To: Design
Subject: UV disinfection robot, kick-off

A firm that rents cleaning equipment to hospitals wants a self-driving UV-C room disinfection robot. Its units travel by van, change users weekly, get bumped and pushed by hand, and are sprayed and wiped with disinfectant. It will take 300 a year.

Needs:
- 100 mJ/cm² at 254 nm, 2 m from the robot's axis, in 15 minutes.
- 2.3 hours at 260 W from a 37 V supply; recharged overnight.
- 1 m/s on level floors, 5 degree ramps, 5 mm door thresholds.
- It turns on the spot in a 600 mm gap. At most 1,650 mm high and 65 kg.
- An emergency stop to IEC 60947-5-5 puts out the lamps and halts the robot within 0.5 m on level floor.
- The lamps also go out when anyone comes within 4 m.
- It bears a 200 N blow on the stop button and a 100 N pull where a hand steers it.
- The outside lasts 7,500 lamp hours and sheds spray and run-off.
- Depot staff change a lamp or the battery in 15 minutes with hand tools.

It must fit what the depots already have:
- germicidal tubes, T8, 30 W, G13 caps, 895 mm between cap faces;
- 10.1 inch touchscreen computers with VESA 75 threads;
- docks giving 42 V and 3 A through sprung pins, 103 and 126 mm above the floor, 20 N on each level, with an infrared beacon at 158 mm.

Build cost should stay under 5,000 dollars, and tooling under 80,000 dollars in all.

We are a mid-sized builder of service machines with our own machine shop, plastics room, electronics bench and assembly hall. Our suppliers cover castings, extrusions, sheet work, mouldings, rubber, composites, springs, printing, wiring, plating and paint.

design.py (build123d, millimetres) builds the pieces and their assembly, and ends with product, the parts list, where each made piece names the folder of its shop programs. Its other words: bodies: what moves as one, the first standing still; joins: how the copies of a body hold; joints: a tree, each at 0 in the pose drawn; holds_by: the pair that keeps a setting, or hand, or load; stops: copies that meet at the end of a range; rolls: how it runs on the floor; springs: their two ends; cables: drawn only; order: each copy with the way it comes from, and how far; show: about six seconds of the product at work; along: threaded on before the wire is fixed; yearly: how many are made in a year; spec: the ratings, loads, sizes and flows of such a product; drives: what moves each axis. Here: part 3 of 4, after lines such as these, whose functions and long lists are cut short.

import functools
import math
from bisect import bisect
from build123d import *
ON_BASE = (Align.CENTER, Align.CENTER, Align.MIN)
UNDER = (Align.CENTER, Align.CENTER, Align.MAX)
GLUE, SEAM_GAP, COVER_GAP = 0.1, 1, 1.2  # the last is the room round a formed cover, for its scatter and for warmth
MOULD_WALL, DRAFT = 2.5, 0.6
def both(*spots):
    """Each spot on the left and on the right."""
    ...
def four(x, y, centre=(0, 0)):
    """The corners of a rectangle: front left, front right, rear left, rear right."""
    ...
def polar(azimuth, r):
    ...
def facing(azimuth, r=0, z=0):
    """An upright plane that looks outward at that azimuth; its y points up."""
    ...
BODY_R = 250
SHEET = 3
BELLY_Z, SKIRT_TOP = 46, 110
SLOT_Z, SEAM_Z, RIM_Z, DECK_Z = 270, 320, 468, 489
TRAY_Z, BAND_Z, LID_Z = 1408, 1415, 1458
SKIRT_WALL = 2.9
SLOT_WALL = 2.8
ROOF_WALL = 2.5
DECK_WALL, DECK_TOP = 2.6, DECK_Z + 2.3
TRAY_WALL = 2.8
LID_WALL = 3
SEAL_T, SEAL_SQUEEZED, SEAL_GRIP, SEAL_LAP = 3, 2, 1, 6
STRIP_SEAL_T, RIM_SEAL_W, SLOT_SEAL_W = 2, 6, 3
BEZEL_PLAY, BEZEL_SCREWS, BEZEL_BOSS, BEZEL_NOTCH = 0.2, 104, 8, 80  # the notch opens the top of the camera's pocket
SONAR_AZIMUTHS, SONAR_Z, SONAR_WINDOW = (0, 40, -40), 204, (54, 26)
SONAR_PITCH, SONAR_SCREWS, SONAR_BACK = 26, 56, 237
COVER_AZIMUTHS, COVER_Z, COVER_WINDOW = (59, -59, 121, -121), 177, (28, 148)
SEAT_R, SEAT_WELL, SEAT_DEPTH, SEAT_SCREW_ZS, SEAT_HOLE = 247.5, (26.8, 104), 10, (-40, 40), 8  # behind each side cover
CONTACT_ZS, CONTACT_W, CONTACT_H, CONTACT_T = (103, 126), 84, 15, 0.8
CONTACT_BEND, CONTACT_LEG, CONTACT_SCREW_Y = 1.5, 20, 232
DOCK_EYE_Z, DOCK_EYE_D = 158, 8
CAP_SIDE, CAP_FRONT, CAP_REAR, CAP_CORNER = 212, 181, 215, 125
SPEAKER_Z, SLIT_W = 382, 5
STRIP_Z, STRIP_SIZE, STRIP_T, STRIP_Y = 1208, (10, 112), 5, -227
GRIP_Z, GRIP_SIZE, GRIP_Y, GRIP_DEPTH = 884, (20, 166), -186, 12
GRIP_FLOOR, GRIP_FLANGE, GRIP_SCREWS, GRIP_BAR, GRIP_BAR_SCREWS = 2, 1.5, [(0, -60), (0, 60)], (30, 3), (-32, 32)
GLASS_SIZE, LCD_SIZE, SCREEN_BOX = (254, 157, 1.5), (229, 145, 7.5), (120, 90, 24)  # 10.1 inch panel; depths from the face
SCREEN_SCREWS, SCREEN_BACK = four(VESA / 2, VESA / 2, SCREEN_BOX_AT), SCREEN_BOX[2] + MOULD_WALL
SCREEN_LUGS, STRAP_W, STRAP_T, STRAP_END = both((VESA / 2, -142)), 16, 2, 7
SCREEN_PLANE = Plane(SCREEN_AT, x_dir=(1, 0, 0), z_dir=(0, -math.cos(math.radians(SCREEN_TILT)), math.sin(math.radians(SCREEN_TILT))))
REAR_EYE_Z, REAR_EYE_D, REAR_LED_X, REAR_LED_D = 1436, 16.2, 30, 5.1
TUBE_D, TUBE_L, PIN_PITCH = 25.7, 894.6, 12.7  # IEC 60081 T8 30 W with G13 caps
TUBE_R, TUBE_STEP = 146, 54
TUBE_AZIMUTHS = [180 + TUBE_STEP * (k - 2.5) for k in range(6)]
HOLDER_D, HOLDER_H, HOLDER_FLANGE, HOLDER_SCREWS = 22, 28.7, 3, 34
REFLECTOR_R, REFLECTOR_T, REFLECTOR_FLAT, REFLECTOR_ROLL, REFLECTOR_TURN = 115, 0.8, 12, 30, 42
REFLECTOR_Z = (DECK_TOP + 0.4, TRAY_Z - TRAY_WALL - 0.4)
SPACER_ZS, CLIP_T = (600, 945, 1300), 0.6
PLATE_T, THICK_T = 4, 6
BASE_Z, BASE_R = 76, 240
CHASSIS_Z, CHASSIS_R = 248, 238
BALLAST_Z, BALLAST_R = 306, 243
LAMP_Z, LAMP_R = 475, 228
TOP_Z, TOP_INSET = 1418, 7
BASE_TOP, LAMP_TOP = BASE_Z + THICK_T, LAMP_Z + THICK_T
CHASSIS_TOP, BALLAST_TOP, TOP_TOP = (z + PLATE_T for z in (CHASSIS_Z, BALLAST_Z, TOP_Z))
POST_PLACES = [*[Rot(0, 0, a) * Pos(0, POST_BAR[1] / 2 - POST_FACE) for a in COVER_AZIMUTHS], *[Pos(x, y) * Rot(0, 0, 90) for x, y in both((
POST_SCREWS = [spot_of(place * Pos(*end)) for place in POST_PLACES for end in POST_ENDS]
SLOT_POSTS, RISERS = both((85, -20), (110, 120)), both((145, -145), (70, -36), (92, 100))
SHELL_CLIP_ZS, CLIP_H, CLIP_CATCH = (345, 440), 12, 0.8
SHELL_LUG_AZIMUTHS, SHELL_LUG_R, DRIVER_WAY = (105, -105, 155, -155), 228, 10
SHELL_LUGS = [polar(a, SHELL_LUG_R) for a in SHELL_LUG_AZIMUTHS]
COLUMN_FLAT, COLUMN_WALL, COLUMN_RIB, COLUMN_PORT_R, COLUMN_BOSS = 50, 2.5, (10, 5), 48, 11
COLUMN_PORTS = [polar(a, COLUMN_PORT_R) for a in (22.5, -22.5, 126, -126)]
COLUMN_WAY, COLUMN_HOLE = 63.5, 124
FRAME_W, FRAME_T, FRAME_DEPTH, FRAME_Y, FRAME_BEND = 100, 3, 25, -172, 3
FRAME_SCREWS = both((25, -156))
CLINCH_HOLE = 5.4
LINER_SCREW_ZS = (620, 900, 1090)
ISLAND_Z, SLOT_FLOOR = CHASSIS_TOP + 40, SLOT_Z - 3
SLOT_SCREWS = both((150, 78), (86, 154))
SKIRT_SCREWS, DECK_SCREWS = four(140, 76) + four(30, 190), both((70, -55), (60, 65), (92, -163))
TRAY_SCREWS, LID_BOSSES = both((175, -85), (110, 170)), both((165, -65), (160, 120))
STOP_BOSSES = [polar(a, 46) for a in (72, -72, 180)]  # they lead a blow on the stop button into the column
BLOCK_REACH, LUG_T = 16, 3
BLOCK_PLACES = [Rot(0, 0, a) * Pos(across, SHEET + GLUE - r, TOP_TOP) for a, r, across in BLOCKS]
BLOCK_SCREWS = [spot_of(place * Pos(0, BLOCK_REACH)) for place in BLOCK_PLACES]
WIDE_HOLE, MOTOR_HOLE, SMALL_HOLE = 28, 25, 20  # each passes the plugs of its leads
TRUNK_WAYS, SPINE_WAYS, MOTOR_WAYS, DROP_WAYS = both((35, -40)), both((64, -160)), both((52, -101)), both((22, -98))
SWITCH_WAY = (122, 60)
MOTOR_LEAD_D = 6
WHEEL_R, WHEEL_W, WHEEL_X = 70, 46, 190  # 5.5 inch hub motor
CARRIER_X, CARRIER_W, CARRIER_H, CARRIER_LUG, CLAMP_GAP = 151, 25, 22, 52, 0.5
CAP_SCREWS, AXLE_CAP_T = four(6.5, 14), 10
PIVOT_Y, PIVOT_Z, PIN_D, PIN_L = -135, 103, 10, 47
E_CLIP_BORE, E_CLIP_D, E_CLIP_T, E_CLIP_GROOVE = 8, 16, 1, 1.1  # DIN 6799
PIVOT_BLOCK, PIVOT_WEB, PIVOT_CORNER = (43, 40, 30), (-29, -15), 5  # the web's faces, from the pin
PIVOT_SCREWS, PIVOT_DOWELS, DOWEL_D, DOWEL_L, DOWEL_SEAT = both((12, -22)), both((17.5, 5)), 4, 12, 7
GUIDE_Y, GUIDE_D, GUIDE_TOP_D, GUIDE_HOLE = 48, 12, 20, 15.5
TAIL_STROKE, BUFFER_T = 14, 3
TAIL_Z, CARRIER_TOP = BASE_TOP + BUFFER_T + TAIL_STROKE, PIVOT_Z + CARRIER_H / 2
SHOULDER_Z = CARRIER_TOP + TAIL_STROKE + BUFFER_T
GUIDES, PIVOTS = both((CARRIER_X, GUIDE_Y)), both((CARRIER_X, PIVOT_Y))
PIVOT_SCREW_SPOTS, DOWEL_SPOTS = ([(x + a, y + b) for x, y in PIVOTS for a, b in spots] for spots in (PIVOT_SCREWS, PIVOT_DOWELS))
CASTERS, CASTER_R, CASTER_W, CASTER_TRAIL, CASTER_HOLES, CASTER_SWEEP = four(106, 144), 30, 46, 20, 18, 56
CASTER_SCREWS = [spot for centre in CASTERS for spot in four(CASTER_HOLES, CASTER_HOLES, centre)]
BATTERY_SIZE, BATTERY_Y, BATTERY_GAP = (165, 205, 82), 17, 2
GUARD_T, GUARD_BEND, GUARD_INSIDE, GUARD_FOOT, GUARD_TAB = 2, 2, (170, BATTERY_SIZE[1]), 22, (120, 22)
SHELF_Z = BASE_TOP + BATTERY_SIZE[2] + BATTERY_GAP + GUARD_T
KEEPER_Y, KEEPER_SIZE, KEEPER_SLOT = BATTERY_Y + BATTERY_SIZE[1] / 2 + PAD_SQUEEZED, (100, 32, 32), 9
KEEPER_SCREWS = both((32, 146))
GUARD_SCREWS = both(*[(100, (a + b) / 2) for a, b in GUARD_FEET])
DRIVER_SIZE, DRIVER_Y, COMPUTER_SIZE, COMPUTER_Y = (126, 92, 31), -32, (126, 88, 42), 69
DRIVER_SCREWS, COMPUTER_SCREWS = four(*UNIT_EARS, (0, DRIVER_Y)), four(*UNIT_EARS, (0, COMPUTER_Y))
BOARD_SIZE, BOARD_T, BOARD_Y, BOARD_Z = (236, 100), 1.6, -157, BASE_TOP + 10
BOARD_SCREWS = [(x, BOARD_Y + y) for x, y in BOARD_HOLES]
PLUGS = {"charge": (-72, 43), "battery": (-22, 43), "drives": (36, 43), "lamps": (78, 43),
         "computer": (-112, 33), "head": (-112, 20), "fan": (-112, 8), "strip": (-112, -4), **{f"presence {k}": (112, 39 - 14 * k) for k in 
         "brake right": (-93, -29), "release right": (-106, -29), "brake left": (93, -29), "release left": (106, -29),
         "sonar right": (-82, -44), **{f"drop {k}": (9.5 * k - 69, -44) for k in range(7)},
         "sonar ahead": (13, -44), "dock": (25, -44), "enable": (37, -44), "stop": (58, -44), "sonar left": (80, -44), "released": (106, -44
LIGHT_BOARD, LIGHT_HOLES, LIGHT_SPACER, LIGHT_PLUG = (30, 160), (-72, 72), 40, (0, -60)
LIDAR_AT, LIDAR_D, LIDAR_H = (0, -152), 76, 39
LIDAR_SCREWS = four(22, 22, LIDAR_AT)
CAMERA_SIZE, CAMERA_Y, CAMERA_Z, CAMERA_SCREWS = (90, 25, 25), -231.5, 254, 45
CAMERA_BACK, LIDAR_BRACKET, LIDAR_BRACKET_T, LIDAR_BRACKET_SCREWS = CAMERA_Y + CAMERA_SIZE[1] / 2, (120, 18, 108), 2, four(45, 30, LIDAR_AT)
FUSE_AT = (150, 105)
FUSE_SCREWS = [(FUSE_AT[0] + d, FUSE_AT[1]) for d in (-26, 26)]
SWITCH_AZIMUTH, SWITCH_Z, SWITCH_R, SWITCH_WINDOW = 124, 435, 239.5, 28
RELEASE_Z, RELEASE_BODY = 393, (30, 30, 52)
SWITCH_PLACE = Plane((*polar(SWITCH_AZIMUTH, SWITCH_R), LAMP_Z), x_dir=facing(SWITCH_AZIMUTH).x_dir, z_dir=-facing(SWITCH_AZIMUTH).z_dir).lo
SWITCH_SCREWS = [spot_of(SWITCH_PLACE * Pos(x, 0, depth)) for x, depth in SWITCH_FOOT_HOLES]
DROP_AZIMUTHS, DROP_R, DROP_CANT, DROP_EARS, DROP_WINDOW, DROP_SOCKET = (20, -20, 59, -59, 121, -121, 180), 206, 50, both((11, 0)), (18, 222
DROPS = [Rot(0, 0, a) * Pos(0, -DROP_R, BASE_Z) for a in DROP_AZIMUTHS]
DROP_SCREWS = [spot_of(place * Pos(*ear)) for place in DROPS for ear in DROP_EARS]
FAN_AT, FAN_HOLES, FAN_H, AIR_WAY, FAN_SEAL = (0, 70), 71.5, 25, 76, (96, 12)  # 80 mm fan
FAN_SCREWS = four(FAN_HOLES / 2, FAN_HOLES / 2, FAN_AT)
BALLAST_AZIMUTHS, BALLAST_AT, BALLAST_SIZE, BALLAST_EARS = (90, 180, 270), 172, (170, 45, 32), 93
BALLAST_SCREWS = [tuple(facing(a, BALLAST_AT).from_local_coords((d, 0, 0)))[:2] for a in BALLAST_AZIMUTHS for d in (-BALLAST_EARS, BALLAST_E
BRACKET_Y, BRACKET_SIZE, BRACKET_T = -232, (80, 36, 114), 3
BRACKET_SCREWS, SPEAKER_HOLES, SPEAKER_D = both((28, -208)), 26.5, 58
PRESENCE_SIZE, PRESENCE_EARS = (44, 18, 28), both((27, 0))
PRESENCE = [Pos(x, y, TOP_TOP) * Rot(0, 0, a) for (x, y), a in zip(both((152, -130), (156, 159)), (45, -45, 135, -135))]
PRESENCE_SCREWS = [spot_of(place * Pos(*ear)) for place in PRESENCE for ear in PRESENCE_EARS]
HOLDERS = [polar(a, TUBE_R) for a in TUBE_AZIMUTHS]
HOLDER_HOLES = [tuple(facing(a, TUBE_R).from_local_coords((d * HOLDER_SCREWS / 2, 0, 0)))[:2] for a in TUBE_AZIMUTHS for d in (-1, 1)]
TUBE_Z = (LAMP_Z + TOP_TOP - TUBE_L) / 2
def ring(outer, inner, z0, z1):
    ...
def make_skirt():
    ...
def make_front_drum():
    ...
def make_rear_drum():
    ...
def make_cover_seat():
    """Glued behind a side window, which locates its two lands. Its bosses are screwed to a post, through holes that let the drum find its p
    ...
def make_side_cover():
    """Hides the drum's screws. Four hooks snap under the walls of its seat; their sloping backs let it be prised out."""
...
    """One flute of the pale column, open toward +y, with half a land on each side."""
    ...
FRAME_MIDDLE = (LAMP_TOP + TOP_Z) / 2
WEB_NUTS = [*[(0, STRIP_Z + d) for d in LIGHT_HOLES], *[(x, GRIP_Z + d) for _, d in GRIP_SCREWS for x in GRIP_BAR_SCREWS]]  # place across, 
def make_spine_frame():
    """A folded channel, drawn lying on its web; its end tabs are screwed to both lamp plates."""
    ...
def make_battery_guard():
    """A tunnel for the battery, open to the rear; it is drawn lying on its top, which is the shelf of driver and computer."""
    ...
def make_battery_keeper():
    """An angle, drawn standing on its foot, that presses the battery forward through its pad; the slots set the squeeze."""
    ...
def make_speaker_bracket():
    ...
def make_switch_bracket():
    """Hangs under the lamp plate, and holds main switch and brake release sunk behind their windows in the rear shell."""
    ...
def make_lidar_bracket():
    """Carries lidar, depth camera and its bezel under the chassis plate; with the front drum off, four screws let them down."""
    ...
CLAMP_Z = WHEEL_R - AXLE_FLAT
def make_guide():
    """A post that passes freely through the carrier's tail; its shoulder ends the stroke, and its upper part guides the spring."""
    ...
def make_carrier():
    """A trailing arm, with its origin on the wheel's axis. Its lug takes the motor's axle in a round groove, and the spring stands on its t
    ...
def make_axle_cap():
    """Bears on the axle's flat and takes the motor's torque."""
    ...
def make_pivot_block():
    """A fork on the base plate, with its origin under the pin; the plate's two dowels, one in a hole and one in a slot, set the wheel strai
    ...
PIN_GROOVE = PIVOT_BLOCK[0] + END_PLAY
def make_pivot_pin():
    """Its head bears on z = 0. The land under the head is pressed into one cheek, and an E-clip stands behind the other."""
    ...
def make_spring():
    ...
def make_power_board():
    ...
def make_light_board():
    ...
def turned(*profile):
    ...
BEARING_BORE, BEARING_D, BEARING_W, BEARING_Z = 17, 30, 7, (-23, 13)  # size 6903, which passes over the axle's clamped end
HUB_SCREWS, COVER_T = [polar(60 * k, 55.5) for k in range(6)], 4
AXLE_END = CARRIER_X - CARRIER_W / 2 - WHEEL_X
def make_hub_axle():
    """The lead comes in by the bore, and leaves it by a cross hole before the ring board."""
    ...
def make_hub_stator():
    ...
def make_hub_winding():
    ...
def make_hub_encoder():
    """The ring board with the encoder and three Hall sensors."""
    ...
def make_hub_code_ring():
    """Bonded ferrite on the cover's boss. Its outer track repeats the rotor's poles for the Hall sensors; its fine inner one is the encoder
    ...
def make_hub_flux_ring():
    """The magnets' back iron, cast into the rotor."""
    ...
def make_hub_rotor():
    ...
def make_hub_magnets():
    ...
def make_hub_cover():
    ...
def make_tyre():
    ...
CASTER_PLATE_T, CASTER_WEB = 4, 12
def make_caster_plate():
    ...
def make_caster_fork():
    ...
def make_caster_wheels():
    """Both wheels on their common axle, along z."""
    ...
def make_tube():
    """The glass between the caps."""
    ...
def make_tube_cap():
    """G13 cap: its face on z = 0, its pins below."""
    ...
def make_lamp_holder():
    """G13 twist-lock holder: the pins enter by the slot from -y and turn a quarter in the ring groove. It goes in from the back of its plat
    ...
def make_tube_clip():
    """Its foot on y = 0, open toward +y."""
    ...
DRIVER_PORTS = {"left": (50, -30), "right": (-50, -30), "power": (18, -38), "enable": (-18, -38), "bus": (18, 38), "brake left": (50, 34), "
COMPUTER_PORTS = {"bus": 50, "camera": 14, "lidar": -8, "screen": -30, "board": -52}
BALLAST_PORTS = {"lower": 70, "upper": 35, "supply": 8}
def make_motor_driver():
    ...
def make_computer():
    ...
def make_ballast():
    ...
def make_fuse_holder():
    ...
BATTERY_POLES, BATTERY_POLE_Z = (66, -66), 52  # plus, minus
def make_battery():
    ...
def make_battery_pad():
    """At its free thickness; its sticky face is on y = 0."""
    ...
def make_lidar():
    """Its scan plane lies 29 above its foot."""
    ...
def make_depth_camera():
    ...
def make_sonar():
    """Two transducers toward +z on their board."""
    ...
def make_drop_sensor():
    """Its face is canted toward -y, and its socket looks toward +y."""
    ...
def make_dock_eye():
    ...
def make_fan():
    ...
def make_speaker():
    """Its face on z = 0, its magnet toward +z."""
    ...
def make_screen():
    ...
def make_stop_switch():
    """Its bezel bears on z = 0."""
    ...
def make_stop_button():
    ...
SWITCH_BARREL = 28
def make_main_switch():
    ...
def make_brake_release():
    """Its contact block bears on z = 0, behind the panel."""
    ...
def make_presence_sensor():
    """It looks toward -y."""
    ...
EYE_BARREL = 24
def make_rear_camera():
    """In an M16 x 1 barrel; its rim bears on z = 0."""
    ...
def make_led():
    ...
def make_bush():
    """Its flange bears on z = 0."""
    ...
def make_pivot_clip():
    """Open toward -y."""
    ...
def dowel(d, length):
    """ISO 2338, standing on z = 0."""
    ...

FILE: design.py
def bushing(hole, t=PLATE_T, grips=0):
    """A snap bushing for a plate of that thickness; its flange bears on z = 0, and may grip a cable of that diameter."""
    r, bore, barb, length = hole / 2 - 0.1, hole / 2 - 1.2, -t - 0.1, t + 3
    with BuildPart() as part:
        add(turned((bore, -length), (r - 0.3, -length), (r + 0.5, barb), (r, barb), (r, 0), (r + 1.6, 0), (r + 1.6, 1.5), (bore, 1.5)))
        if grips:
            add(turned((grips / 2, 0), (r, 0), (r, 1.5), (grips / 2 + 1.5, 7), (grips / 2, 7)))
        with PolarLocations(r, 4):
            Box(4, 1.2, length, align=UNDER, mode=Mode.SUBTRACT)
    return part.part


def make_blanking_plug():
    """Shuts a screwdriver's way in the slot's floor."""
    with BuildPart() as part:
        add(bushing(DRIVER_WAY, SLOT_WALL))
        Cylinder(DRIVER_WAY / 2, 1.5, align=ON_BASE)
    return part.part


def spacer_thread(length):
    return min(length - 1.5, 8)


def spacer(length):
    """M4 hexagon spacer: its stud below z = 0, its tapped end up."""
    with BuildPart() as part:
        with BuildSketch():
            RegularPolygon(3.5, 6, major_radius=False)
        extrude(amount=length)
        Cylinder(2, 6, align=UNDER)
        with Locations((0, 0, length)):
            Cylinder(2, spacer_thread(length), align=UNDER, mode=Mode.SUBTRACT)
    return part.part


def nut(d, flats, height):
    with BuildPart() as part:
        with BuildSketch():
            RegularPolygon(flats / 2, 6, major_radius=False)
            Circle(d / 2, mode=Mode.SUBTRACT)
        extrude(amount=height)
    return part.part


def lock_nut(d):
    """ISO 10511, with its nylon ring on top."""
    flats, hexagon, height = {4: (7, 3.2, 5), 5: (8, 4.7, 6.2)}[d]
    with BuildPart() as part:
        add(nut(d, flats, hexagon))
        add(turned((d / 2, hexagon), (0.47 * flats, hexagon), (0.4 * flats, height), (d / 2, height)))
    return part.part


def make_stud():
    """Self-clinching: its ribbed head is pressed flush into the sheet, and isn't drawn"""
    return turned((0, 0), (2, 0), (2, 9.5), (1.55, 10), (0, 10))


def make_clinch_nut():
    return turned((2, -0.9), (CLINCH_HOLE / 2, -0.9), (CLINCH_HOLE / 2, 0), (3.95, 0), (3.95, 2), (2, 2))


HEADS = {"ISO4762": {3: (5.5, 3), 4: (7, 4), 5: (8.5, 5), 6: (10, 6)}, "ISO7380": {3: (5.7, 1.65), 4: (7.6, 2.2), 5: (9.5, 2.75)}, "TAPPING": {2.2: (4.2, 1.8), 2.9: (5.5, 2.4), 4.2: (8, 3.5)}}

@functools.cache
def screw(name):
    """A screw by its standard's name; its head bears on z = 0."""
    kind, size = name.split()
    d, length = map(float, size.lstrip("M").split("x"))
    across, high = HEADS[kind][d]
    crown = [(across / 2, 0.9 * high), (0.45 * across, high)] if kind == "ISO4762" else [(across / 2, 0.2 * high), (0.44 * across, 0.55 * high), (0.28 * across, high)]
    tip = [(0.1 * d, -length), (d / 2, 0.8 * d - length)] if kind == "TAPPING" else [(0.39 * d, -length), (d / 2, 0.11 * d - length)]
    with BuildPart() as part:
        add(turned((0, -length), *tip, (d / 2, 0), (across / 2, 0), *crown, (0, high)))
        with BuildSketch(Plane.XY.offset(high)):
            RegularPolygon(0.24 * across, 6)
        extrude(amount=-0.55 * high, mode=Mode.SUBTRACT)
    return part.part


COVER_SCREW_L = 16


def make_cover_screw():
    """A button head on a flange, which bears on z = 0."""
    with BuildPart() as part:
        with Locations((0, 0, 0.8)):
            add(screw(f"ISO7380 M5x{COVER_SCREW_L + 0.8}"))
        Cylinder(5.9, 0.8, align=ON_BASE)
    return part.part


# ================================================================ Places

SIDES = [Rot(0, 0, 0), Rot(0, 0, 180)]  # left and right drive
HUBS = [side * Plane((WHEEL_X, 0, WHEEL_R), x_dir=(0, 1, 0), z_dir=(1, 0, 0)).location for side in SIDES]
CARRIERS = [Pos(x, 0, 0) for x, _ in PIVOTS]
PINS = [Pos(x, y, PIVOT_Z) * facing(-90, -PIVOT_BLOCK[0] / 2).location for x, y in PIVOTS]
CASTER_PLACES = [Pos(x, y, 0) * Rot(0, 0, 0 if y > 0 else 180) for x, y in CASTERS]
LAMPS = [Rot(0, 0, a) * Pos(0, -TUBE_R, 0) for a in TUBE_AZIMUTHS]
BALLASTS = [Rot(0, 0, a) * Pos(0, -BALLAST_AT, BALLAST_TOP) for a in BALLAST_AZIMUTHS]
SONARS = [facing(a, SONAR_BACK, SONAR_Z).location for a in SONAR_AZIMUTHS]
FRAME_PLACE = Plane((0, FRAME_Y, FRAME_MIDDLE), x_dir=(1, 0, 0), z_dir=(0, 1, 0)).location
BRACKET_PLACE = Plane((0, BRACKET_Y, BALLAST_TOP), x_dir=(-1, 0, 0), z_dir=(0, 1, 0)).location
SPEAKER_PLACE = BRACKET_PLACE * Pos(0, SPEAKER_Z - BALLAST_TOP, BRACKET_T)
FLIP = Rot(0, 180, 0)
GRIPS = [turn * LINER_PLANE.location * Pos(GRIP_AT) for turn in (Pos(0, 0, 0), Pos(0, 0, 2 * GRIP_Z) * FLIP)]
COVERS = [Rot(0, 0, a) * Pos(0, 0, COVER_Z) for a in COVER_AZIMUTHS]
LIDAR_BRACKET_Z = CHASSIS_Z - LIDAR_BRACKET_T
MAIN_SWITCH = facing(SWITCH_AZIMUTH, SWITCH_R, SWITCH_Z).location
RELEASE = facing(SWITCH_AZIMUTH, SWITCH_R - BRACKET_T, RELEASE_Z).location
LID_TOP = LID_Z + GLUE + LID_WALL
SPRING_CLIP_Z = SPACER_ZS[1]


def at(spots, z):
    return [Pos(x, y, z) for x, y in spots]


def below(spots, z):
    return [Pos(x, y, z) * FLIP for x, y in spots]


# Each kind of screw, by where it works. Those in metal threads go in with medium thread locker, which no join names
SCREWS = {"Caster screw": "ISO4762 M5x20", "Hub screw": "ISO7380 M3x10", "Axle screw": "ISO4762 M5x20", "Guide screw": "ISO4762 M6x16",
          "Pivot screw": "ISO4762 M6x16", "Post screw": "ISO4762 M6x16", "Slot post screw": "ISO4762 M6x16",
          "Riser screw": "ISO4762 M6x16", "Column screw": "ISO4762 M6x16", "Guard screw": "ISO7380 M4x6", "Keeper screw": "ISO4762 M4x6",
          "Board screw": "ISO7380 M4x8", "Fuse screw": "ISO4762 M4x6", "Drop sensor screw": "ISO7380 M3x6", "Lidar screw": "ISO4762 M3x8", "Lidar bracket screw": "ISO4762 M4x6",
          "Roof screw": "ISO7380 M4x12", "Ballast screw": "ISO4762 M4x6", "Fan screw": "ISO4762 M4x30", "Bracket screw": "ISO7380 M4x8",
          "Speaker screw": "ISO7380 M3x5", "Frame screw": "ISO4762 M4x12", "Holder screw": "ISO7380 M3x8", "Deck screw": "ISO7380 M4x8",
          "Liner screw": "TAPPING 4.2x13", "Grip screw": "ISO7380 M4x8", "Grip bar screw": "ISO4762 M4x10", "Light board screw": "ISO7380 M4x8", "Reflector screw": "ISO7380 M4x8",
          "Tray screw": "ISO7380 M4x8", "Presence screw": "ISO4762 M4x6", "Screen screw": "ISO7380 M4x10", "Block screw": "ISO4762 M4x8", "Lid screw": "TAPPING 4.2x13",
          "Lug screw": "TAPPING 4.2x13", "Sonar screw": "TAPPING 2.2x6.5", "Camera screw": "ISO7380 M3x8", "Bezel screw": "TAPPING 2.9x9.5", "Contact screw": "TAPPING 2.9x9.5", "Skirt screw": "ISO7380 M4x8"}
SPACERS = {"Skirt spacer": BASE_Z - BELLY_Z, "Board spacer": BOARD_Z - BASE_TOP, "Slot spacer": ISLAND_Z - CHASSIS_TOP, "Deck spacer": DECK_Z - LAMP_TOP,
           "Tray spacer": TOP_Z - TRAY_Z, "Reflector spacer": REFLECTOR_R - COLUMN_FLAT, "Light board spacer": LIGHT_SPACER}


def placed(piece, places):
    return [place * piece for place in places]


def screws(name, places):
    return placed(screw(SCREWS[name]), places)


def spacers(name, places):
    return placed(spacer(SPACERS[name]), places)


if __name__ == "__main__":
    bearing_places = [hub * Pos(0, 0, z) for hub in HUBS for z in BEARING_Z]
    reflector_spots = [(a, z) for a in TUBE_AZIMUTHS for z in SPACER_ZS]
    web_nuts = [Pos(x, 0, 0) * facing(180, FRAME_Y + FRAME_T, z).location for x, z in WEB_NUTS]
    grip_nuts = [grip * place for grip in GRIPS for place in below(GRIP_SCREWS, -GRIP_DEPTH - GRIP_FLOOR - GRIP_BAR[1])]
    assembly = Compound(children=[
        Pos(0, 0, BASE_Z) * make_base_plate(),  # Base plate-1
        *placed(make_caster_plate(), CASTER_PLACES),  # Caster plate
        *placed(make_caster_fork(), CASTER_PLACES),  # Caster fork
        *placed(make_caster_wheels(), [place * Pos(0, CASTER_TRAIL, CASTER_R) * Rot(0, 90, 0) for place in CASTER_PLACES]),  # Caster wheels
        *screws("Caster screw", at(CASTER_SCREWS, BASE_TOP)),  # Caster screw
        *placed(lock_nut(5), below(CASTER_SCREWS, BASE_Z - CASTER_PLATE_T)),  # Caster nut
        *placed(make_hub_axle(), HUBS),  # Hub axle
        *placed(make_hub_stator(), HUBS),  # Hub stator
        *placed(make_hub_winding(), HUBS),  # Hub winding
        *placed(make_hub_encoder(), HUBS),  # Hub encoder
        *placed(ring(10.2, BEARING_BORE / 2, 0, BEARING_W), bearing_places),  # Hub bearing inner ring
        *placed(ring(BEARING_D / 2, 10.25, 0, BEARING_W), bearing_places),  # Hub bearing outer ring
        *placed(make_hub_rotor(), HUBS),  # Hub rotor
        *placed(make_hub_flux_ring(), HUBS),  # Hub flux ring
        *placed(make_hub_magnets(), HUBS),  # Hub magnets
        *placed(make_hub_cover(), HUBS),  # Hub cover
        *placed(make_hub_code_ring(), HUBS),  # Hub code ring
        *screws("Hub screw", [hub * place for hub in HUBS for place in below(HUB_SCREWS, -WHEEL_W / 2)]),  # Hub screw
        *placed(make_tyre(), HUBS),  # Tyre
        *placed(make_carrier(), [place * Pos(0, 0, WHEEL_R) for place in CARRIERS]),  # Carrier
        *placed(make_bush(), [Pos(x, y, PIVOT_Z) * facing(a, CARRIER_W / 2).location for x, y in PIVOTS for a in (90, -90)]),  # Bush
        *placed(make_axle_cap(), [place * Pos(0, 0, CLAMP_Z - AXLE_CAP_T) for place in CARRIERS]),  # Axle cap
        *screws("Axle screw", [carrier * place for carrier in CARRIERS for place in below(CAP_SCREWS, CLAMP_Z - AXLE_CAP_T)]),  # Axle screw
        *placed(make_pivot_block(), at(PIVOTS, BASE_TOP)),  # Pivot block
        *placed(make_pivot_pin(), PINS),  # Pivot pin
        *placed(make_pivot_clip(), [pin * Pos(0, 0, PIN_GROOVE + (E_CLIP_GROOVE - E_CLIP_T) / 2) for pin in PINS]),  # Pivot clip
        *placed(dowel(DOWEL_D, DOWEL_L), at(DOWEL_SPOTS, BASE_Z)),  # Pivot dowel
        *screws("Pivot screw", below(PIVOT_SCREW_SPOTS, BASE_Z)),  # Pivot screw
        *placed(make_guide(), at(GUIDES, BASE_TOP)),  # Guide
        *placed(ring(GUIDE_TOP_D / 2, GUIDE_D / 2 - 0.2, 0, BUFFER_T), at(GUIDES, BASE_TOP) + at(GUIDES, SHOULDER_Z - BUFFER_T)),  # Rubber washer
        *placed(make_spring(), at(GUIDES, CARRIER_TOP)),  # Spring
        *screws("Guide screw", below(GUIDES, BASE_Z) + at(GUIDES, CHASSIS_TOP)),  # Guide screw
        *placed(make_post(), [Pos(0, 0, BASE_TOP) * place for place in POST_PLACES]),  # Post
        *screws("Post screw", below(POST_SCREWS, BASE_Z) + at(POST_SCREWS, CHASSIS_TOP)),  # Post screw
        Pos(0, BATTERY_Y, BASE_TOP) * make_battery(),  # Battery-1
        Pos(0, KEEPER_Y, BASE_TOP) * make_battery_keeper(),  # Battery keeper-1
        Pos(0, KEEPER_Y, BASE_TOP + 6) * make_battery_pad(),  # Battery pad-1
        *screws("Keeper screw", at(KEEPER_SCREWS, BASE_TOP + GUARD_T)),  # Keeper screw
        Pos(0, BATTERY_Y, SHELF_Z) * FLIP * make_battery_guard(),  # Battery guard-1
        *screws("Guard screw", at(GUARD_SCREWS, BASE_TOP + GUARD_T)),  # Guard screw
        Pos(0, DRIVER_Y, SHELF_Z) * make_motor_driver(),  # Motor driver-1
        Pos(0, COMPUTER_Y, SHELF_Z) * make_computer(),  # Computer-1
        *placed(make_stud(), at(DRIVER_SCREWS + COMPUTER_SCREWS, SHELF_Z - GUARD_T)),  # Shelf stud
        *placed(lock_nut(4), at(DRIVER_SCREWS + COMPUTER_SCREWS, SHELF_Z + 2)),  # Shelf nut
        *spacers("Board spacer", at(BOARD_SCREWS, BASE_TOP)),  # Board spacer
        Pos(0, BOARD_Y, BOARD_Z) * make_power_board(),  # Power board-1
        *screws("Board screw", at(BOARD_SCREWS, BOARD_Z + BOARD_T)),  # Board screw
        Pos(*FUSE_AT, BASE_TOP) * make_fuse_holder(),  # Fuse holder-1
        *screws("Fuse screw", at(FUSE_SCREWS, BASE_TOP + 2)),  # Fuse screw
        *placed(make_drop_sensor(), DROPS),  # Drop sensor
        *screws("Drop sensor screw", below(DROP_SCREWS, BASE_Z - 2)),  # Drop sensor screw
        *placed(bushing(MOTOR_HOLE, THICK_T, MOTOR_LEAD_D), at(MOTOR_WAYS, BASE_TOP)),  # Strain relief
        *placed(bushing(SMALL_HOLE, THICK_T), at(DROP_WAYS, BASE_TOP) + at(SPINE_WAYS, LAMP_TOP)),  # Deep grommet
        *placed(bushing(SMALL_HOLE), at([SWITCH_WAY], CHASSIS_TOP) + at([SWITCH_WAY], BALLAST_TOP) + at(SPINE_WAYS, TOP_TOP)),  # Small grommet
        *placed(bushing(WIDE_HOLE), at(TRUNK_WAYS, CHASSIS_TOP) + at(TRUNK_WAYS, BALLAST_TOP)),  # Wide grommet
        Pos(0, 0, LAMP_TOP) * bushing(COLUMN_WAY, THICK_T),  # Deep column grommet-1
        Pos(0, 0, TOP_TOP) * bushing(COLUMN_WAY),  # Column grommet-1
        *spacers("Skirt spacer", below(SKIRT_SCREWS, BASE_Z)),  # Skirt spacer
        Pos(0, 0, CHASSIS_Z) * make_chassis_plate(),  # Chassis plate-1
        Pos(0, CAMERA_BACK, LIDAR_BRACKET_Z) * make_lidar_bracket(),  # Lidar bracket-1
        *screws("Lidar bracket screw", below(LIDAR_BRACKET_SCREWS, LIDAR_BRACKET_Z)),  # Lidar bracket screw
        Pos(*LIDAR_AT, CHASSIS_Z) * make_lidar(),  # Lidar-1
        *screws("Lidar screw", below(LIDAR_SCREWS, LIDAR_BRACKET_Z)),  # Lidar screw
        *placed(make_slot_post(), at(SLOT_POSTS, CHASSIS_TOP)),  # Slot post
        *screws("Slot post screw", below(SLOT_POSTS, CHASSIS_Z) + at(SLOT_POSTS, BALLAST_TOP)),  # Slot post screw
        *spacers("Slot spacer", at(SLOT_SCREWS, CHASSIS_TOP)),  # Slot spacer
        make_slot_liner(),  # Slot liner-1
        edge_seal(SLOT_Z, SLOT_SEAL_W),  # Slot seal-1
        Pos(*LIDAR_AT, SLOT_FLOOR - SEAL_T) * make_lidar_seal(),  # Lidar seal-1
        *placed(make_blanking_plug(), at(SHELL_LUGS, SLOT_FLOOR + SLOT_WALL)),  # Blanking plug
        make_slot_roof(),  # Slot roof-1
        Pos(*FAN_AT, ROOF_Z + ROOF_WALL) * make_fan_seal(),  # Fan seal-1
        make_filter_drawer(),  # Filter drawer-1
        FILTER_PLANE.location * make_dust_screen(),  # Dust screen-1
        *screws("Roof screw", at(SLOT_SCREWS, ROOF_Z + ROOF_WALL)),  # Roof screw
        Pos(0, 0, BALLAST_Z) * make_ballast_tray(),  # Ballast tray-1
        *placed(make_riser(), at(RISERS, BALLAST_TOP)),  # Riser
        *screws("Riser screw", below(RISERS, BALLAST_Z) + at(RISERS, LAMP_TOP)),  # Riser screw
        *placed(make_ballast(), BALLASTS),  # Ballast
        *screws("Ballast screw", at(BALLAST_SCREWS, BALLAST_TOP + 2)),  # Ballast screw
        Pos(*FAN_AT, BALLAST_TOP) * make_fan(),  # Fan-1
        *screws("Fan screw", at(FAN_SCREWS, BALLAST_TOP + FAN_H)),  # Fan screw
        BRACKET_PLACE * make_speaker_bracket(),  # Speaker bracket-1
        *screws("Bracket screw", at(BRACKET_SCREWS, BALLAST_TOP + BRACKET_T) + below(SWITCH_SCREWS, LAMP_Z - BRACKET_T)),  # Bracket screw
        SPEAKER_PLACE * make_speaker(),  # Speaker-1
        *screws("Speaker screw", [SPEAKER_PLACE * place for place in at(four(SPEAKER_HOLES, SPEAKER_HOLES), 2)]),  # Speaker screw
        Pos(0, 0, LAMP_Z) * make_lamp_plate(),  # Lamp plate-1
        Pos(0, 0, LAMP_TOP) * make_column(),  # Column-1
        *screws("Column screw", below(COLUMN_PORTS, LAMP_Z) + at(COLUMN_PORTS, TOP_TOP)),  # Column screw
        FRAME_PLACE * make_spine_frame(),  # Spine frame-1
        *placed(make_clinch_nut(), at(FRAME_SCREWS, LAMP_TOP + FRAME_T) + below(FRAME_SCREWS, TOP_Z - FRAME_T) + web_nuts + grip_nuts),  # Clinch nut
        *screws("Frame screw", below(FRAME_SCREWS, LAMP_Z) + at(FRAME_SCREWS, TOP_TOP)),  # Frame screw
        *placed(make_lamp_holder(), [lamp * end for end in (Pos(0, 0, LAMP_Z - HOLDER_FLANGE), Pos(0, 0, TOP_TOP + HOLDER_FLANGE) * FLIP) for lamp in LAMPS]),  # Lamp holder
        *screws("Holder screw", below(HOLDER_HOLES, LAMP_Z - HOLDER_FLANGE) + at(HOLDER_HOLES, TOP_TOP + HOLDER_FLANGE)),  # Holder screw
        *spacers("Deck spacer", at(DECK_SCREWS, LAMP_TOP)),  # Deck spacer
        make_deck(),  # Deck-1
        edge_seal(RIM_Z, RIM_SEAL_W),  # Rim seal-1
        *placed(make_holder_seal(), at(HOLDERS, DECK_Z - SEAL_T)),  # Holder seal
        Pos(0, 0, DECK_TOP) * make_column_curb(),  # Column curb-1
        Pos(0, 0, DECK_TOP) * make_spine_seal(),  # Spine seal-1
        *screws("Deck screw", at(DECK_SCREWS, DECK_TOP)),  # Deck screw
        make_spine_liner(),  # Spine liner-1
        *placed(make_grip(), GRIPS),  # Grip
        *placed(make_grip_bar(), [Pos(0, FRAME_Y, GRIP_Z + d) * Rot(0, 0, 180) for _, d in GRIP_SCREWS]),  # Grip bar
        *screws("Grip screw", [grip * place for grip in GRIPS for place in at(GRIP_SCREWS, -GRIP_DEPTH)]),  # Grip screw
        *screws("Grip bar screw", [Pos(x, 0, 0) * facing(0, GRIP_BAR[1] - FRAME_Y, z).location for x, z in WEB_NUTS[2:]]),  # Grip bar screw
        *placed(make_liner_boss(), [facing(180, FRAME_Y + FRAME_T, z).location for z in LINER_SCREW_ZS]),  # Liner boss
        *screws("Liner screw", [facing(0, -FRAME_Y, z).location for z in LINER_SCREW_ZS]),  # Liner screw
        *spacers("Light board spacer", [facing(0, -FRAME_Y, STRIP_Z + d).location for d in LIGHT_HOLES]),  # Light board spacer
        facing(0, LIGHT_SPACER - FRAME_Y, STRIP_Z).location * make_light_board(),  # Light board-1
        *screws("Light board screw", [facing(0, LIGHT_SPACER - FRAME_Y + BOARD_T, STRIP_Z + d).location for d in LIGHT_HOLES]),  # Light board screw
        *spacers("Reflector spacer", [facing(a, COLUMN_FLAT, z).location for a, z in reflector_spots]),  # Reflector spacer
        *placed(make_reflector(), [Rot(0, 0, a + 180) * Pos(0, REFLECTOR_R, REFLECTOR_Z[0]) for a in TUBE_AZIMUTHS]),  # Reflector
        *placed(make_tube_clip(), [Rot(0, 0, a + 180) * Pos(0, REFLECTOR_R + REFLECTOR_T, SPRING_CLIP_Z) for a in TUBE_AZIMUTHS]),  # Tube clip
        *screws("Reflector screw", [facing(a, REFLECTOR_R + REFLECTOR_T + CLIP_T * (z == SPRING_CLIP_Z), z).location for a, z in reflector_spots]),  # Reflector screw
        Pos(0, 0, TOP_Z) * make_top_plate(),  # Top plate-1
        *spacers("Tray spacer", below(TRAY_SCREWS, TOP_Z)),  # Tray spacer
        make_cap_tray(),  # Cap tray-1
        *screws("Tray screw", below(TRAY_SCREWS, TRAY_Z - TRAY_WALL)),  # Tray screw
        *placed(make_presence_sensor(), PRESENCE),  # Presence sensor
        *screws("Presence screw", at(PRESENCE_SCREWS, TOP_TOP + 2)),  # Presence screw
        facing(180, CAP_REAR - SHEET - 8, REAR_EYE_Z).location * nut(16, 24, 8),  # Sensor nut-1
        make_front_shell(),  # Front shell-1
        *placed(make_shell_clip(), [Pos(0, 0, z) * turn for turn in (Rot(0, 0, 0), FLIP) for z in SHELL_CLIP_ZS]),  # Shell clip
        make_shield(),  # Shield-1
        facing(0, -STRIP_Y - STRIP_T, STRIP_Z).location * make_light_guide(),  # Light guide-1
        SCREEN_PLANE.location * make_screen_housing(),  # Screen housing-1
        SCREEN_PLANE.location * make_screen(),  # Screen-1
        *placed(make_screen_strap(), [Pos(x, STRAP_HEEL + STRAP_SETBACK, TOP_TOP) * Rot(0, 0, -90) for x, _ in SCREEN_LUGS]),  # Screen strap
        *screws("Screen screw", [SCREEN_PLANE.location * place for place in below(SCREEN_SCREWS[:2], -SCREEN_BACK) + below(SCREEN_SCREWS[2:], -SCREEN_BACK - STRAP_T)]),  # Screen screw
        *placed(make_cap_block(), BLOCK_PLACES),  # Cap block
        *screws("Block screw", at(SCREEN_LUGS, TOP_TOP + STRAP_T) + at(BLOCK_SCREWS, TOP_TOP + LUG_T)),  # Block screw
        make_cap_band(),  # Cap band-1
        facing(180, CAP_REAR, REAR_EYE_Z).location * make_rear_camera(),  # Rear camera-1
        facing(180, CAP_REAR - 7.5, REAR_EYE_Z).location * Pos(-REAR_LED_X, 0, 0) * make_led(),  # Warning LED-1
        make_lid(),  # Lid-1
        *placed(make_lid_boss(), at(LID_BOSSES + STOP_BOSSES, TOP_TOP)),  # Lid boss
        *screws("Lid screw", below(LID_BOSSES, TOP_Z)),  # Lid screw
        Pos(0, 0, LID_TOP) * make_stop_switch(),  # Stop switch-1
        Pos(0, 0, LID_TOP) * make_stop_button(),  # Stop button-1
        *placed(nut(22, 27, 5), [Pos(0, 0, LID_TOP - LID_WALL - 5), MAIN_SWITCH * Pos(0, 0, -BRACKET_T - 5), RELEASE * Pos(0, 0, BRACKET_T)]),  # Switch nut
        SWITCH_PLACE * make_switch_bracket(),  # Switch bracket-1
        MAIN_SWITCH * make_main_switch(),  # Main switch-1
        RELEASE * make_brake_release(),  # Brake release-1
        make_rear_shell(),  # Rear shell-1
        *placed(make_shell_lug(), [Rot(0, 0, a) * Pos(0, 0, SEAM_Z) for a in SHELL_LUG_AZIMUTHS]),  # Shell lug
        *screws("Lug screw", below(SHELL_LUGS, BALLAST_Z)),  # Lug screw
        make_front_drum(),  # Front drum-1
        make_rear_drum(),  # Rear drum-1
        *placed(make_cover_seat(), COVERS),  # Cover seat
        *placed(make_cover_screw(), [cover * facing(0, SEAT_R - SEAT_DEPTH + MOULD_WALL, z).location for cover in COVERS for z in SEAT_SCREW_ZS]),  # Cover screw
        *placed(make_side_cover(), COVERS),  # Side cover
        *placed(make_sonar_bezel(), [Rot(0, 0, a) * Pos(0, 0, SONAR_Z) for a in SONAR_AZIMUTHS]),  # Sonar bezel
        *placed(make_sonar(), SONARS),  # Sonar
        *screws("Sonar screw", [sonar * place for sonar in SONARS for place in below(both((SONAR_SCREWS / 2, 0)), -BOARD_T)]),  # Sonar screw
        make_camera_bezel(),  # Camera bezel-1
        Pos(0, CAMERA_Y, CAMERA_Z) * make_depth_camera(),  # Depth camera-1
        *screws("Camera screw", [facing(180, CAMERA_BACK + LIDAR_BRACKET_T, CAMERA_Z).location * place for place in at(both((CAMERA_SCREWS / 2, 0)), 0)]),  # Camera screw

        *screws("Bezel screw", [facing(180, CAMERA_BACK + LIDAR_BRACKET_T, CAMERA_Z).location * place for place in at(both((BEZEL_SCREWS / 2, 0)), 0)]),  # Bezel screw
        Rot(0, 0, 180) * make_contact_holder(),  # Contact holder-1
        *placed(make_contact(), [Pos(0, 0, z) * Rot(0, 0, 180) for z in CONTACT_ZS]),  # Contact
        *screws("Contact screw", [Pos(0, CONTACT_SCREW_Y, 0) * facing(a, CONTACT_W / 2, z).location for a in (90, -90) for z in CONTACT_ZS]),  # Contact screw
        facing(180, BODY_R, DOCK_EYE_Z).location * make_dock_eye(),  # Dock receiver-1
        make_skirt(),  # Skirt-1
        *screws("Skirt screw", below(SKIRT_SCREWS, BELLY_Z - SKIRT_WALL)),  # Skirt screw
        *placed(make_tube(), [lamp * Pos(0, 0, TUBE_Z) for lamp in LAMPS]),  # UV tube
        *placed(make_tube_cap(), [lamp * end for lamp in LAMPS for end in (Pos(0, 0, TUBE_Z), Pos(0, 0, TUBE_Z + TUBE_L) * FLIP)]),  # Tube cap
    ])


# ================================================================ Cables

def cable(d, colour, *corners):
    """A cable on the frame, straight from corner to corner, with bends of over three diameters."""
    points = [Vector(p) for p in corners]
    ways = [(b - a).normalized() for a, b in zip(points, points[1:])]
    through = [(points[0], ways[0])]
    for p, before, after in zip(points[1:], ways, ways[1:]):
        reach = 3.2 * d * math.tan(math.radians(before.get_angle(after)) / 2)
        through += [(p - before * reach, before), (p + after * reach, after)]
    through.append((points[-1], ways[-1]))
    return {"d": d, "finish": f"{colour} rubber", "through": [["frame", [round(v, 1) for v in p], [round(v, 3) for v in way]] for p, way in through]}


def pair(d, *corners):
    """A red and a black wire, side by side."""
    return [cable(d, colour, *[(x + side * 0.7 * d, y, z) for x, y, z in corners]) for colour, side in (("red", 1), ("black", -1))]


def hoop(start, end, z):
    """Up or down from start to the height z, across, and up or down to end."""
    return [start, (*start[:2], z), (*end[:2], z), end]


def plug(name, shift=0):
    return (PLUGS[name][0] + shift, BOARD_Y + PLUGS[name][1], BOARD_Z + BOARD_T)


def driver_port(name):
    return (DRIVER_PORTS[name][0], DRIVER_Y + DRIVER_PORTS[name][1], SHELF_Z + DRIVER_SIZE[2] + 4)


def from_computer(name, z):
    """Straight out of a rear socket, for the length of a plug and a bend, and up to that height."""
    x, y, level = COMPUTER_PORTS[name], COMPUTER_Y + COMPUTER_SIZE[1] / 2 + 4, SHELF_Z + COMPUTER_SIZE[2] / 2
    return [(x, y, level), (x, y + PLUG_ROOM, level), (x, y + PLUG_ROOM, z)]


def to_socket(end, z):
    return [(*end[:2], z), end]


def ballast_port(k, name, side):
    return tuple((BALLASTS[k] * Pos(side * BALLAST_PORTS[name], 0, BALLAST_SIZE[2] + 4)).position)


def screen_port(x, y, depth):
    return tuple(SCREEN_PLANE.from_local_coords((x, y, -depth)))


def lane(ways, side, azimuth, r):
    """A place in the left (0) or right (1) of two cable ways."""
    return tuple(a + b for a, b in zip(ways[side], polar(azimuth, r)))


def climb(start, z_low, trunk, z_high, spine, z_end):
    """From the chassis through the slot and the upper drum into the spine."""
    return [start, (*start[:2], z_low), (*trunk, z_low), (*trunk, z_high), (*spine, z_high), (*spine, z_end)]


def into_screen(y, bow):
    """Into the right side of the screen's computer."""
    x, front, z = screen_port(-SCREEN_BOX[0] / 2, y, 20)
    return [(x - bow, -172, z - 30), (x - bow, front, z), (x, front, z)]


def motor_cable(k):
    side, name = (1, "left") if k == 0 else (-1, "right")
    x, y = MOTOR_WAYS[k]
    lead = cable(MOTOR_LEAD_D, "black", (x, -45, 55), (x, y, 55), (x, y, DRIVER_LEADS_Z), *to_socket(driver_port(name), DRIVER_LEADS_Z))
    lead["through"].insert(0, [f"{name} carrier", [side * (WHEEL_X + AXLE_END), 0, WHEEL_R], [-side, 0, 0]])
    return lead


def to_plug(name, z, shift=0):
    return to_socket(plug(name, shift), z)


def drop_cable(k, azimuth):
    """Under the base plate, clear of casters and axles, to a grommet, and over the board to a socket of its own; it has a plug at each end."""
    side, z = 1 - 2 * (k % 2), BASE_Z - 10
    way = lane(DROP_WAYS, k % 2, 90 * (k // 2), 4)
    round_about = {59: [(side * 70, -82, z)], 121: [(side * 32, 88, z)]}.get(abs(azimuth), [])
    return cable(2.5, "grey", *[(*polar(azimuth, r), z) for r in (DROP_R - 8 - DROP_SOCKET, DROP_R - 26)], *round_about, (*way, z), (*way, 135), *to_plug(f"drop {k}", 135))


def switch_cable(side):
    """From one terminal of the main switch down through the slot."""
    start, bend = (tuple((MAIN_SWITCH * Pos(5 * side, 0, -SWITCH_BARREL - d)).position) for d in (0, 35))
    x, y = lane([SWITCH_WAY], 0, -130 - 35 * side, 5)
    return [start, bend, (x, y, SWITCH_Z), (x, y, 215)]


def release_cable(name, d, terminal, azimuth, z, *way):
    """From the back of the brake release down through the slot, and at the height z to the board."""
    start, bend = (tuple((RELEASE * Pos(*terminal, -RELEASE_BODY[2] - reach)).position) for reach in (0, 15))
    down = lane([SWITCH_WAY], 0, azimuth, 5.5)
    return cable(d, "black", start, bend, (*down, bend[2]), *[(*spot, z) for spot in (down, *way)], *to_plug(name, z))


def stop_cable(k):
    """One cable has the feeds of both contacts and the other both returns, so that no crushed cable bridges a contact."""
    x, z = 6 * k - 3, 1440 + 4 * k
    return cable(3, "yellow", *climb(plug("stop", 10 * k - 5), 226 + 4 * k, lane(TRUNK_WAYS, 1, 110 - 70 * k, 7), 445 + 8 * k, lane(SPINE_WAYS, 0, -60 - 60 * k, 5), z), (x, -45, z), (x, -11, z))


def fan_wire(colour, pin, aside):
    """From its pin, at that place along the plug, through the slot to the fan."""
    (x, y, z), (a, b) = plug("fan"), lane(TRUNK_WAYS, 0, 180, 8)
    return cable(1.5, colour, *hoop((x, y + pin, z), (a + aside, b, 350), 212 + aside), *[(28 + aside, *at) for at in ((5, 350), (5, 322), (FAN_AT[1] - 40, 322))])


def presence_cable(k):
    """From a socket of its own on the board up the spine, and straight into the back of one presence sensor."""
    end = [tuple((PRESENCE[k] * Pos(0, PRESENCE_SIZE[1] / 2 + d, PRESENCE_SIZE[2] / 2)).position) for d in (22, 4)]
    spine = lane(SPINE_WAYS, k % 2, (110, -25, 175, -155)[k], 6)
    return cable(3, "grey", *climb(plug(f"presence {k}"), 208 + 4 * k, lane(TRUNK_WAYS, 0, 15 - 40 * k, 8), 408 + 4 * k, spine, CAP_LEADS_Z), *end)


POLE_Y, POLE_Z = BATTERY_Y + BATTERY_SIZE[1] / 2 + 4, BASE_TOP + BATTERY_POLE_Z
FUSE_IN, FUSE_OUT = ((FUSE_AT[0] + d, FUSE_AT[1], BASE_TOP + 26) for d in (-12, 12))
PLUG_ROOM, DRIVER_LEADS_Z, BESIDE_GUARD, CAP_LEADS_Z = 52, 240, 98, TOP_TOP + PRESENCE_SIZE[2] / 2
LIGHT_PLUG_Z = STRIP_Z + LIGHT_PLUG[1]

# Rails
#   37 V, 20 A at most: battery (own protection and thermistor), 25 A fuse, main switch, power board. No two jobs share a kind of plug on the board.
#   42 V, 3 A from the contacts: diode, 5 A fuse and a lead of its own to the battery's side of the main switch; so the robot charges when off, and the dock never powers it.
#   37 V drives, 4 A, 13 A peak: 15 A fuse, transistor Q1, relay K1, motor driver, a cable through each axle with three phases, Hall sensors and encoder.
#   37 V lamps, 5.5 A: 10 A fuse, transistor Q2, relay K2, three twin ballasts in a chain, a two-core lead to each end of each tube.
#     In both, the relay closes first, without current; the transistor then charges the load at 7 V/ms, and breaks first. Each relay can break 20 A at 200 V DC alone, and has a suppressor on each side.
#     The controller reads each output back, and proves transistor and relay before every start.
#   12 V, 3.4 A of 5: 3 A fuse, the board's converter, and a fuse for each branch: computer 1.7 A on 3 A, screen 1 A on 2 A, and 0.5 A each for fan, light strip, presence sensors and stop circuit.
#   5 V, 0.25 A of 1: the board's second converter, which limits its current; the controller, three sonars, dock receiver, and seven drop sensors, whose silence counts as a drop. Each has its own socket.
#   Lidar and depth camera hang on the computer's USB, the motor driver on its CAN port; speaker, rear camera and warning LED on the screen's computer.
# Stop: either of the button's two contacts alone cuts Q1, K1, the driver's enable input, the brake relays K3 and K4, Q2 and K2. Each has its own switched feed and its own read-back:
#   the controller drops each feed in turn before every start, and locks out if a return stays live or the two differ. A diode at each coil's transistor keeps the controller from feeding a return.
# Brake: at rest, and so after a stop, a blown fuse or switching off, K3 and K4 short each motor's phases through the brake release.
#   0.45 N m for each rad/s stops the robot from 1 m/s in 0.4 m, and holds it to 0.2 m/s on 5 degrees; the holding brakes that it needs are still to come, and until then it parks on level floors.
#   Pressed, the release opens both shorts without any power, and about 15 N at the grips wheels the robot, where 44 N would lift a caster. Its fifth contact bars driving until it is set back.
# Presence: each sensor has its own lead, and its output is on only while it has power and sees nobody. Four transistors in a row, one for each, carry the return of Q2's drive and K2's coil.
#   So a person, a dead sensor, a broken core or a pulled plug puts the lamps out. The controller reads each output too, and keeps the lamps out until the operator starts again.
#   The lamps burn at stands, and only if the travel to that stand has made each of the four go off and come back; so one stuck or deaf sensor is found.
# The looms are tied every 150 to posts, guard and spine frame, and the leads to a cover have a plug and 200 of slack; none of this is drawn
CABLES = [
    cable(4, "red", (BATTERY_POLES[0], POLE_Y, POLE_Z), (BATTERY_POLES[0], 148, POLE_Z), *to_socket(FUSE_IN, POLE_Z)),
    cable(4, "red", *switch_cable(1), *to_socket(FUSE_OUT, 215)),
    cable(4, "red", *switch_cable(-1), (BESIDE_GUARD, 20, 215), (BESIDE_GUARD, -114, 215), *to_plug("battery", 160, 3.6)),
    cable(4, "black", (BATTERY_POLES[1], POLE_Y, POLE_Z), (BATTERY_POLES[1], 142, POLE_Z), (-BESIDE_GUARD, 142, POLE_Z), (-BESIDE_GUARD, -105, POLE_Z), *to_plug("battery", POLE_Z, -3.6)),
    *[cable(3, colour, (-41.6, 224.5, z), (-41.6, 208, z), (-BESIDE_GUARD, 185, z), (-BESIDE_GUARD, -85, level), *to_plug("charge", level, shift))
      for colour, z, level, shift in zip(("black", "red"), CONTACT_ZS, (120, 126), (-6, -2))],
    cable(4, "red", *to_plug("charge", 145, 6)[::-1], (BESIDE_GUARD, -100, 145), (BESIDE_GUARD, 85, 145), *to_socket((FUSE_OUT[0], FUSE_OUT[1] - 4, FUSE_OUT[2]), 145)),
    cable(6, "red", *hoop(plug("drives"), driver_port("power"), DRIVER_LEADS_Z)),
    motor_cable(0),
    motor_cable(1),
    *[cable(5, "black", *hoop(plug(f"brake {name}"), driver_port(f"brake {name}"), DRIVER_LEADS_Z - 5)) for name in ("left", "right")],
    release_cable("release left", 5, (-8, 0), 60, 200, (130, 0), (132, -80)),
    release_cable("release right", 5, (0, 8), -20, 222, (70, -108)),
    release_cable("released", 3, (0, -8), 130, 190, (130, 0), (132, -80)),
    cable(3, "yellow", *hoop(plug("enable"), driver_port("enable"), 233)),
    cable(3, "grey", *from_computer("bus", 230), *to_socket(driver_port("bus"), 230)),
    cable(4, "black", *from_computer("board", 222), (-80, 0, 222), *to_plug("computer", 222)),
    cable(4, "black", *from_computer("lidar", 224), *to_socket((*LIDAR_AT, CHASSIS_Z), 224)),
    cable(4, "black", *from_computer("camera", 218), *to_socket((0, CAMERA_Y, CAMERA_Z - CAMERA_SIZE[2] / 2), 218)),
    *[cable(3, "grey", (*polar(a, SONAR_BACK - BOARD_T - 6), SONAR_Z), (*polar(a, 214), SONAR_Z), *to_plug(f"sonar {name}", SONAR_Z)) for a, name in zip(SONAR_AZIMUTHS, ("ahead", "left", "right"))],
    cable(3, "grey", (0, BODY_R - 14, DOCK_EYE_Z), (0, 205, DOCK_EYE_Z), (-BESIDE_GUARD, 170, DOCK_EYE_Z), (-BESIDE_GUARD, -110, DOCK_EYE_Z), *to_plug("dock", DOCK_EYE_Z)),
    *[drop_cable(k, a) for k, a in enumerate(DROP_AZIMUTHS)],
    fan_wire("red", 0, 1.5),
    fan_wire("black", -2.54, -1.5),
    cable(6, "red", *climb(plug("lamps"), 215, lane(TRUNK_WAYS, 0, 90, 4), 372, (52, -2), 0)[:-1], *to_socket(ballast_port(0, "supply", -1), 372)),
    *[cable(5, "red", *to_socket(ballast_port(k, "supply", 1), 372)[::-1], (x, 75, 372), *to_socket(ballast_port(k + 1, "supply", -1), 372)) for k, x in enumerate((75, -75))],
    *[cable(3, "white", *hoop(ballast_port(k // 2, "lower", k % 2 * 2 - 1), (*spot, LAMP_Z - HOLDER_FLANGE), 400)) for k, spot in enumerate(HOLDERS)],
    *[cable(3, "white", *hoop(ballast_port(k // 2, "upper", k % 2 * 2 - 1), (*polar(a, 25), 0), 425)[:3], *hoop((*polar(a, 25), 0), (*HOLDERS[k], TOP_TOP + HOLDER_FLANGE), 1448)[1:]) for k, a in enumerate(TUBE_AZIMUTHS)],
    cable(5, "blue", *from_computer("screen", 228), *climb((0, 0, 0), 228, lane(TRUNK_WAYS, 1, 180, 7), 445, lane(SPINE_WAYS, 1, -90, 3.3), 1290)[2:], *into_screen(-20, 20)),
    cable(4, "black", *climb(plug("head"), 214, lane(TRUNK_WAYS, 1, -100, 7), 435, lane(SPINE_WAYS, 1, 140, 3.6), 1290), *into_screen(-5, 17)),
    cable(3, "grey", (0, BRACKET_Y + BRACKET_T + 26, SPEAKER_Z), (0, -185, SPEAKER_Z), (*lane(SPINE_WAYS, 1, 35, 4), SPEAKER_Z), (*lane(SPINE_WAYS, 1, 35, 4), 1310), *into_screen(8, 13)),
    stop_cable(0),
    stop_cable(1),
    cable(3, "grey", *climb(plug("strip"), 208, lane(TRUNK_WAYS, 1, -30, 7), 435, lane(SPINE_WAYS, 0, 30, 4), LIGHT_PLUG_Z - 40), (64, -190, LIGHT_PLUG_Z), (0, -190, LIGHT_PLUG_Z), (0, FRAME_Y - LIGHT_SPACER, LIGHT_PLUG_Z)),
    *[presence_cable(k) for k in range(4)],
    cable(3, "black", (0, CAP_REAR - EYE_BARREL, REAR_EYE_Z), (0, 165, REAR_EYE_Z), (-70, 100, 1433), (-70, -60, 1433), (-14, -130, 1433), screen_port(-14, 41.4, SCREEN_BOX[2])),
    *pair(1.2, (REAR_LED_X, CAP_REAR - 11.5, REAR_EYE_Z), (REAR_LED_X, 165, REAR_EYE_Z), (70, 100, 1433), (70, -60, 1433), (14, -130, 1433), screen_port(14, 41.4, SCREEN_BOX[2])),
]


# ================================================================ The product

def copies(name, first, last=None):
    return [f"{name}-{k}" for k in range(first, (last or first) + 1)]


def share(name, k, count):
    """The k-th set of count copies."""
    return copies(name, k * count + 1, (k + 1) * count)


UP, DOWN, FRONT, REAR = (0, 0, 1), (0, 0, -1), (0, -1, 0), (0, 1, 0)


def put(what, way=UP, travel=40):
    return {"put": [what] if isinstance(what, str) else what, "from": [round(v, 4) for v in way], "travel": travel}


def group(name, first, *more):
    return {"group": name, "steps": [{"put": [first] if isinstance(first, str) else first}, *more]}


def out(azimuth):
    return (*polar(azimuth, 1), 0)


def hub_fixed(k):
    return [*[f"{name}-{k + 1}" for name in ("Hub axle", "Hub stator", "Hub winding", "Hub encoder")], *share("Hub bearing inner ring", k, 2)]


def hub_turning(k):
    return [*[f"{name}-{k + 1}" for name in ("Hub rotor", "Hub flux ring", "Hub magnets", "Hub cover", "Hub code ring", "Tyre")], *share("Hub bearing outer ring", k, 2), *share("Hub screw", k, 6)]


def drive_steps(k, name):
    return [group(f"{name} arm", f"Carrier-{k + 1}", put(f"Bush-{2 * k + 1}", out(90)), put(f"Bush-{2 * k + 2}", out(-90)), put(hub_fixed(k) + hub_turning(k), DOWN, 160),
                  put(f"Axle cap-{k + 1}", DOWN, 90), put(share("Axle screw", k, 4), DOWN, 90)),
            group(f"{name} drive", f"Pivot block-{k + 1}", put(f"@{name} arm", REAR, 60), put(f"Pivot pin-{k + 1}", out(90), 60), put(f"Pivot clip-{k + 1}")),
            put(f"Rubber washer-{k + 1}"), put(f"@{name} drive", UP, 120), put(share("Pivot screw", k, 2), DOWN, 90),
            group(f"{name} guide", f"Guide-{k + 1}", put(f"Rubber washer-{k + 3}", DOWN, 80)), put(f"@{name} guide", UP, 80), put(f"Spring-{k + 1}", UP, 150)]


def seat_steps(half):
    return [put(f"Cover seat-{k + 1}", out(COVER_AZIMUTHS[k] + 180)) for k in (2 * half, 2 * half + 1)]


SCREEN_OUT = tuple(SCREEN_PLANE.z_dir)
# Clips, lugs, cap blocks and the lid's outer bosses are fixed to the frame first, which is the jig for gluing their cover to them; from then on they come off with it
ORDER = [
    {"put": ["Base plate-1"]}, put(copies("Pivot dowel", 1, 4)), put(copies("Drop sensor", 1, 7), DOWN), put(copies("Drop sensor screw", 1, 14), DOWN),
    *[put([f"{name}-{k}" for name in ("Caster plate", "Caster fork", "Caster wheels")], DOWN) for k in range(1, 5)],
    put(copies("Caster nut", 1, 16)[::2], out(90), 20), put(copies("Caster nut", 1, 16)[1::2], out(-90), 20), put(copies("Caster screw", 1, 16)),
    *drive_steps(0, "left"), *drive_steps(1, "right"), put(copies("Guide screw", 1, 2), DOWN, 90),
    put(copies("Post", 1, 6), UP, 190), put(copies("Post screw", 1, 12), DOWN, 90),
    put([*copies("Strain relief", 1, 2), *copies("Deep grommet", 1, 2)]), put(copies("Skirt spacer", 1, 8), DOWN, 90),
    group("guard", "Battery guard-1", put(copies("Shelf stud", 1, 8), DOWN, 90)), put("@guard", UP, 190), put(copies("Guard screw", 1, 4), UP, 190),
    put(["Motor driver-1", "Computer-1"], UP, 110), put(copies("Shelf nut", 1, 8), UP, 110),
    put(copies("Board spacer", 1, 8)), put("Power board-1"), put(copies("Board screw", 1, 8)), put("Fuse holder-1"), put(copies("Fuse screw", 1, 2)),
    group("chassis top", "Chassis plate-1", put(copies("Slot post", 1, 4)), put(copies("Slot post screw", 1, 4), DOWN),
          put(copies("Slot spacer", 1, 4)), put([*copies("Wide grommet", 1, 2), "Small grommet-1"])),
    put("@chassis top"), put(copies("Post screw", 13, 24) + copies("Guide screw", 3, 4), UP, 70),
    group("slot liner", "Slot liner-1", put("Lidar seal-1", DOWN), put("Slot seal-1")), put("@slot liner", UP, 60), put("Slot roof-1"), put(copies("Roof screw", 1, 4)), put("Fan seal-1"),
    group("ballast tray", "Ballast tray-1", put(copies("Riser", 1, 6)), put(copies("Riser screw", 1, 6), DOWN), put([*copies("Wide grommet", 3, 4), "Small grommet-2"]),
          put("Speaker bracket-1"), put(copies("Bracket screw", 1, 2)), put("Speaker-1", REAR), put(copies("Speaker screw", 1, 4), REAR),
          put(copies("Ballast", 1, 3)), put(copies("Ballast screw", 1, 6)), put("Fan-1"), put(copies("Fan screw", 1, 4))),
    put("@ballast tray"), put(copies("Slot post screw", 5, 8)),
    group("spine frame", "Spine frame-1", put(copies("Clinch nut", 1, 2), UP, 10), put(copies("Clinch nut", 3, 4), DOWN, 10), put(copies("Clinch nut", 5, 10), REAR)),
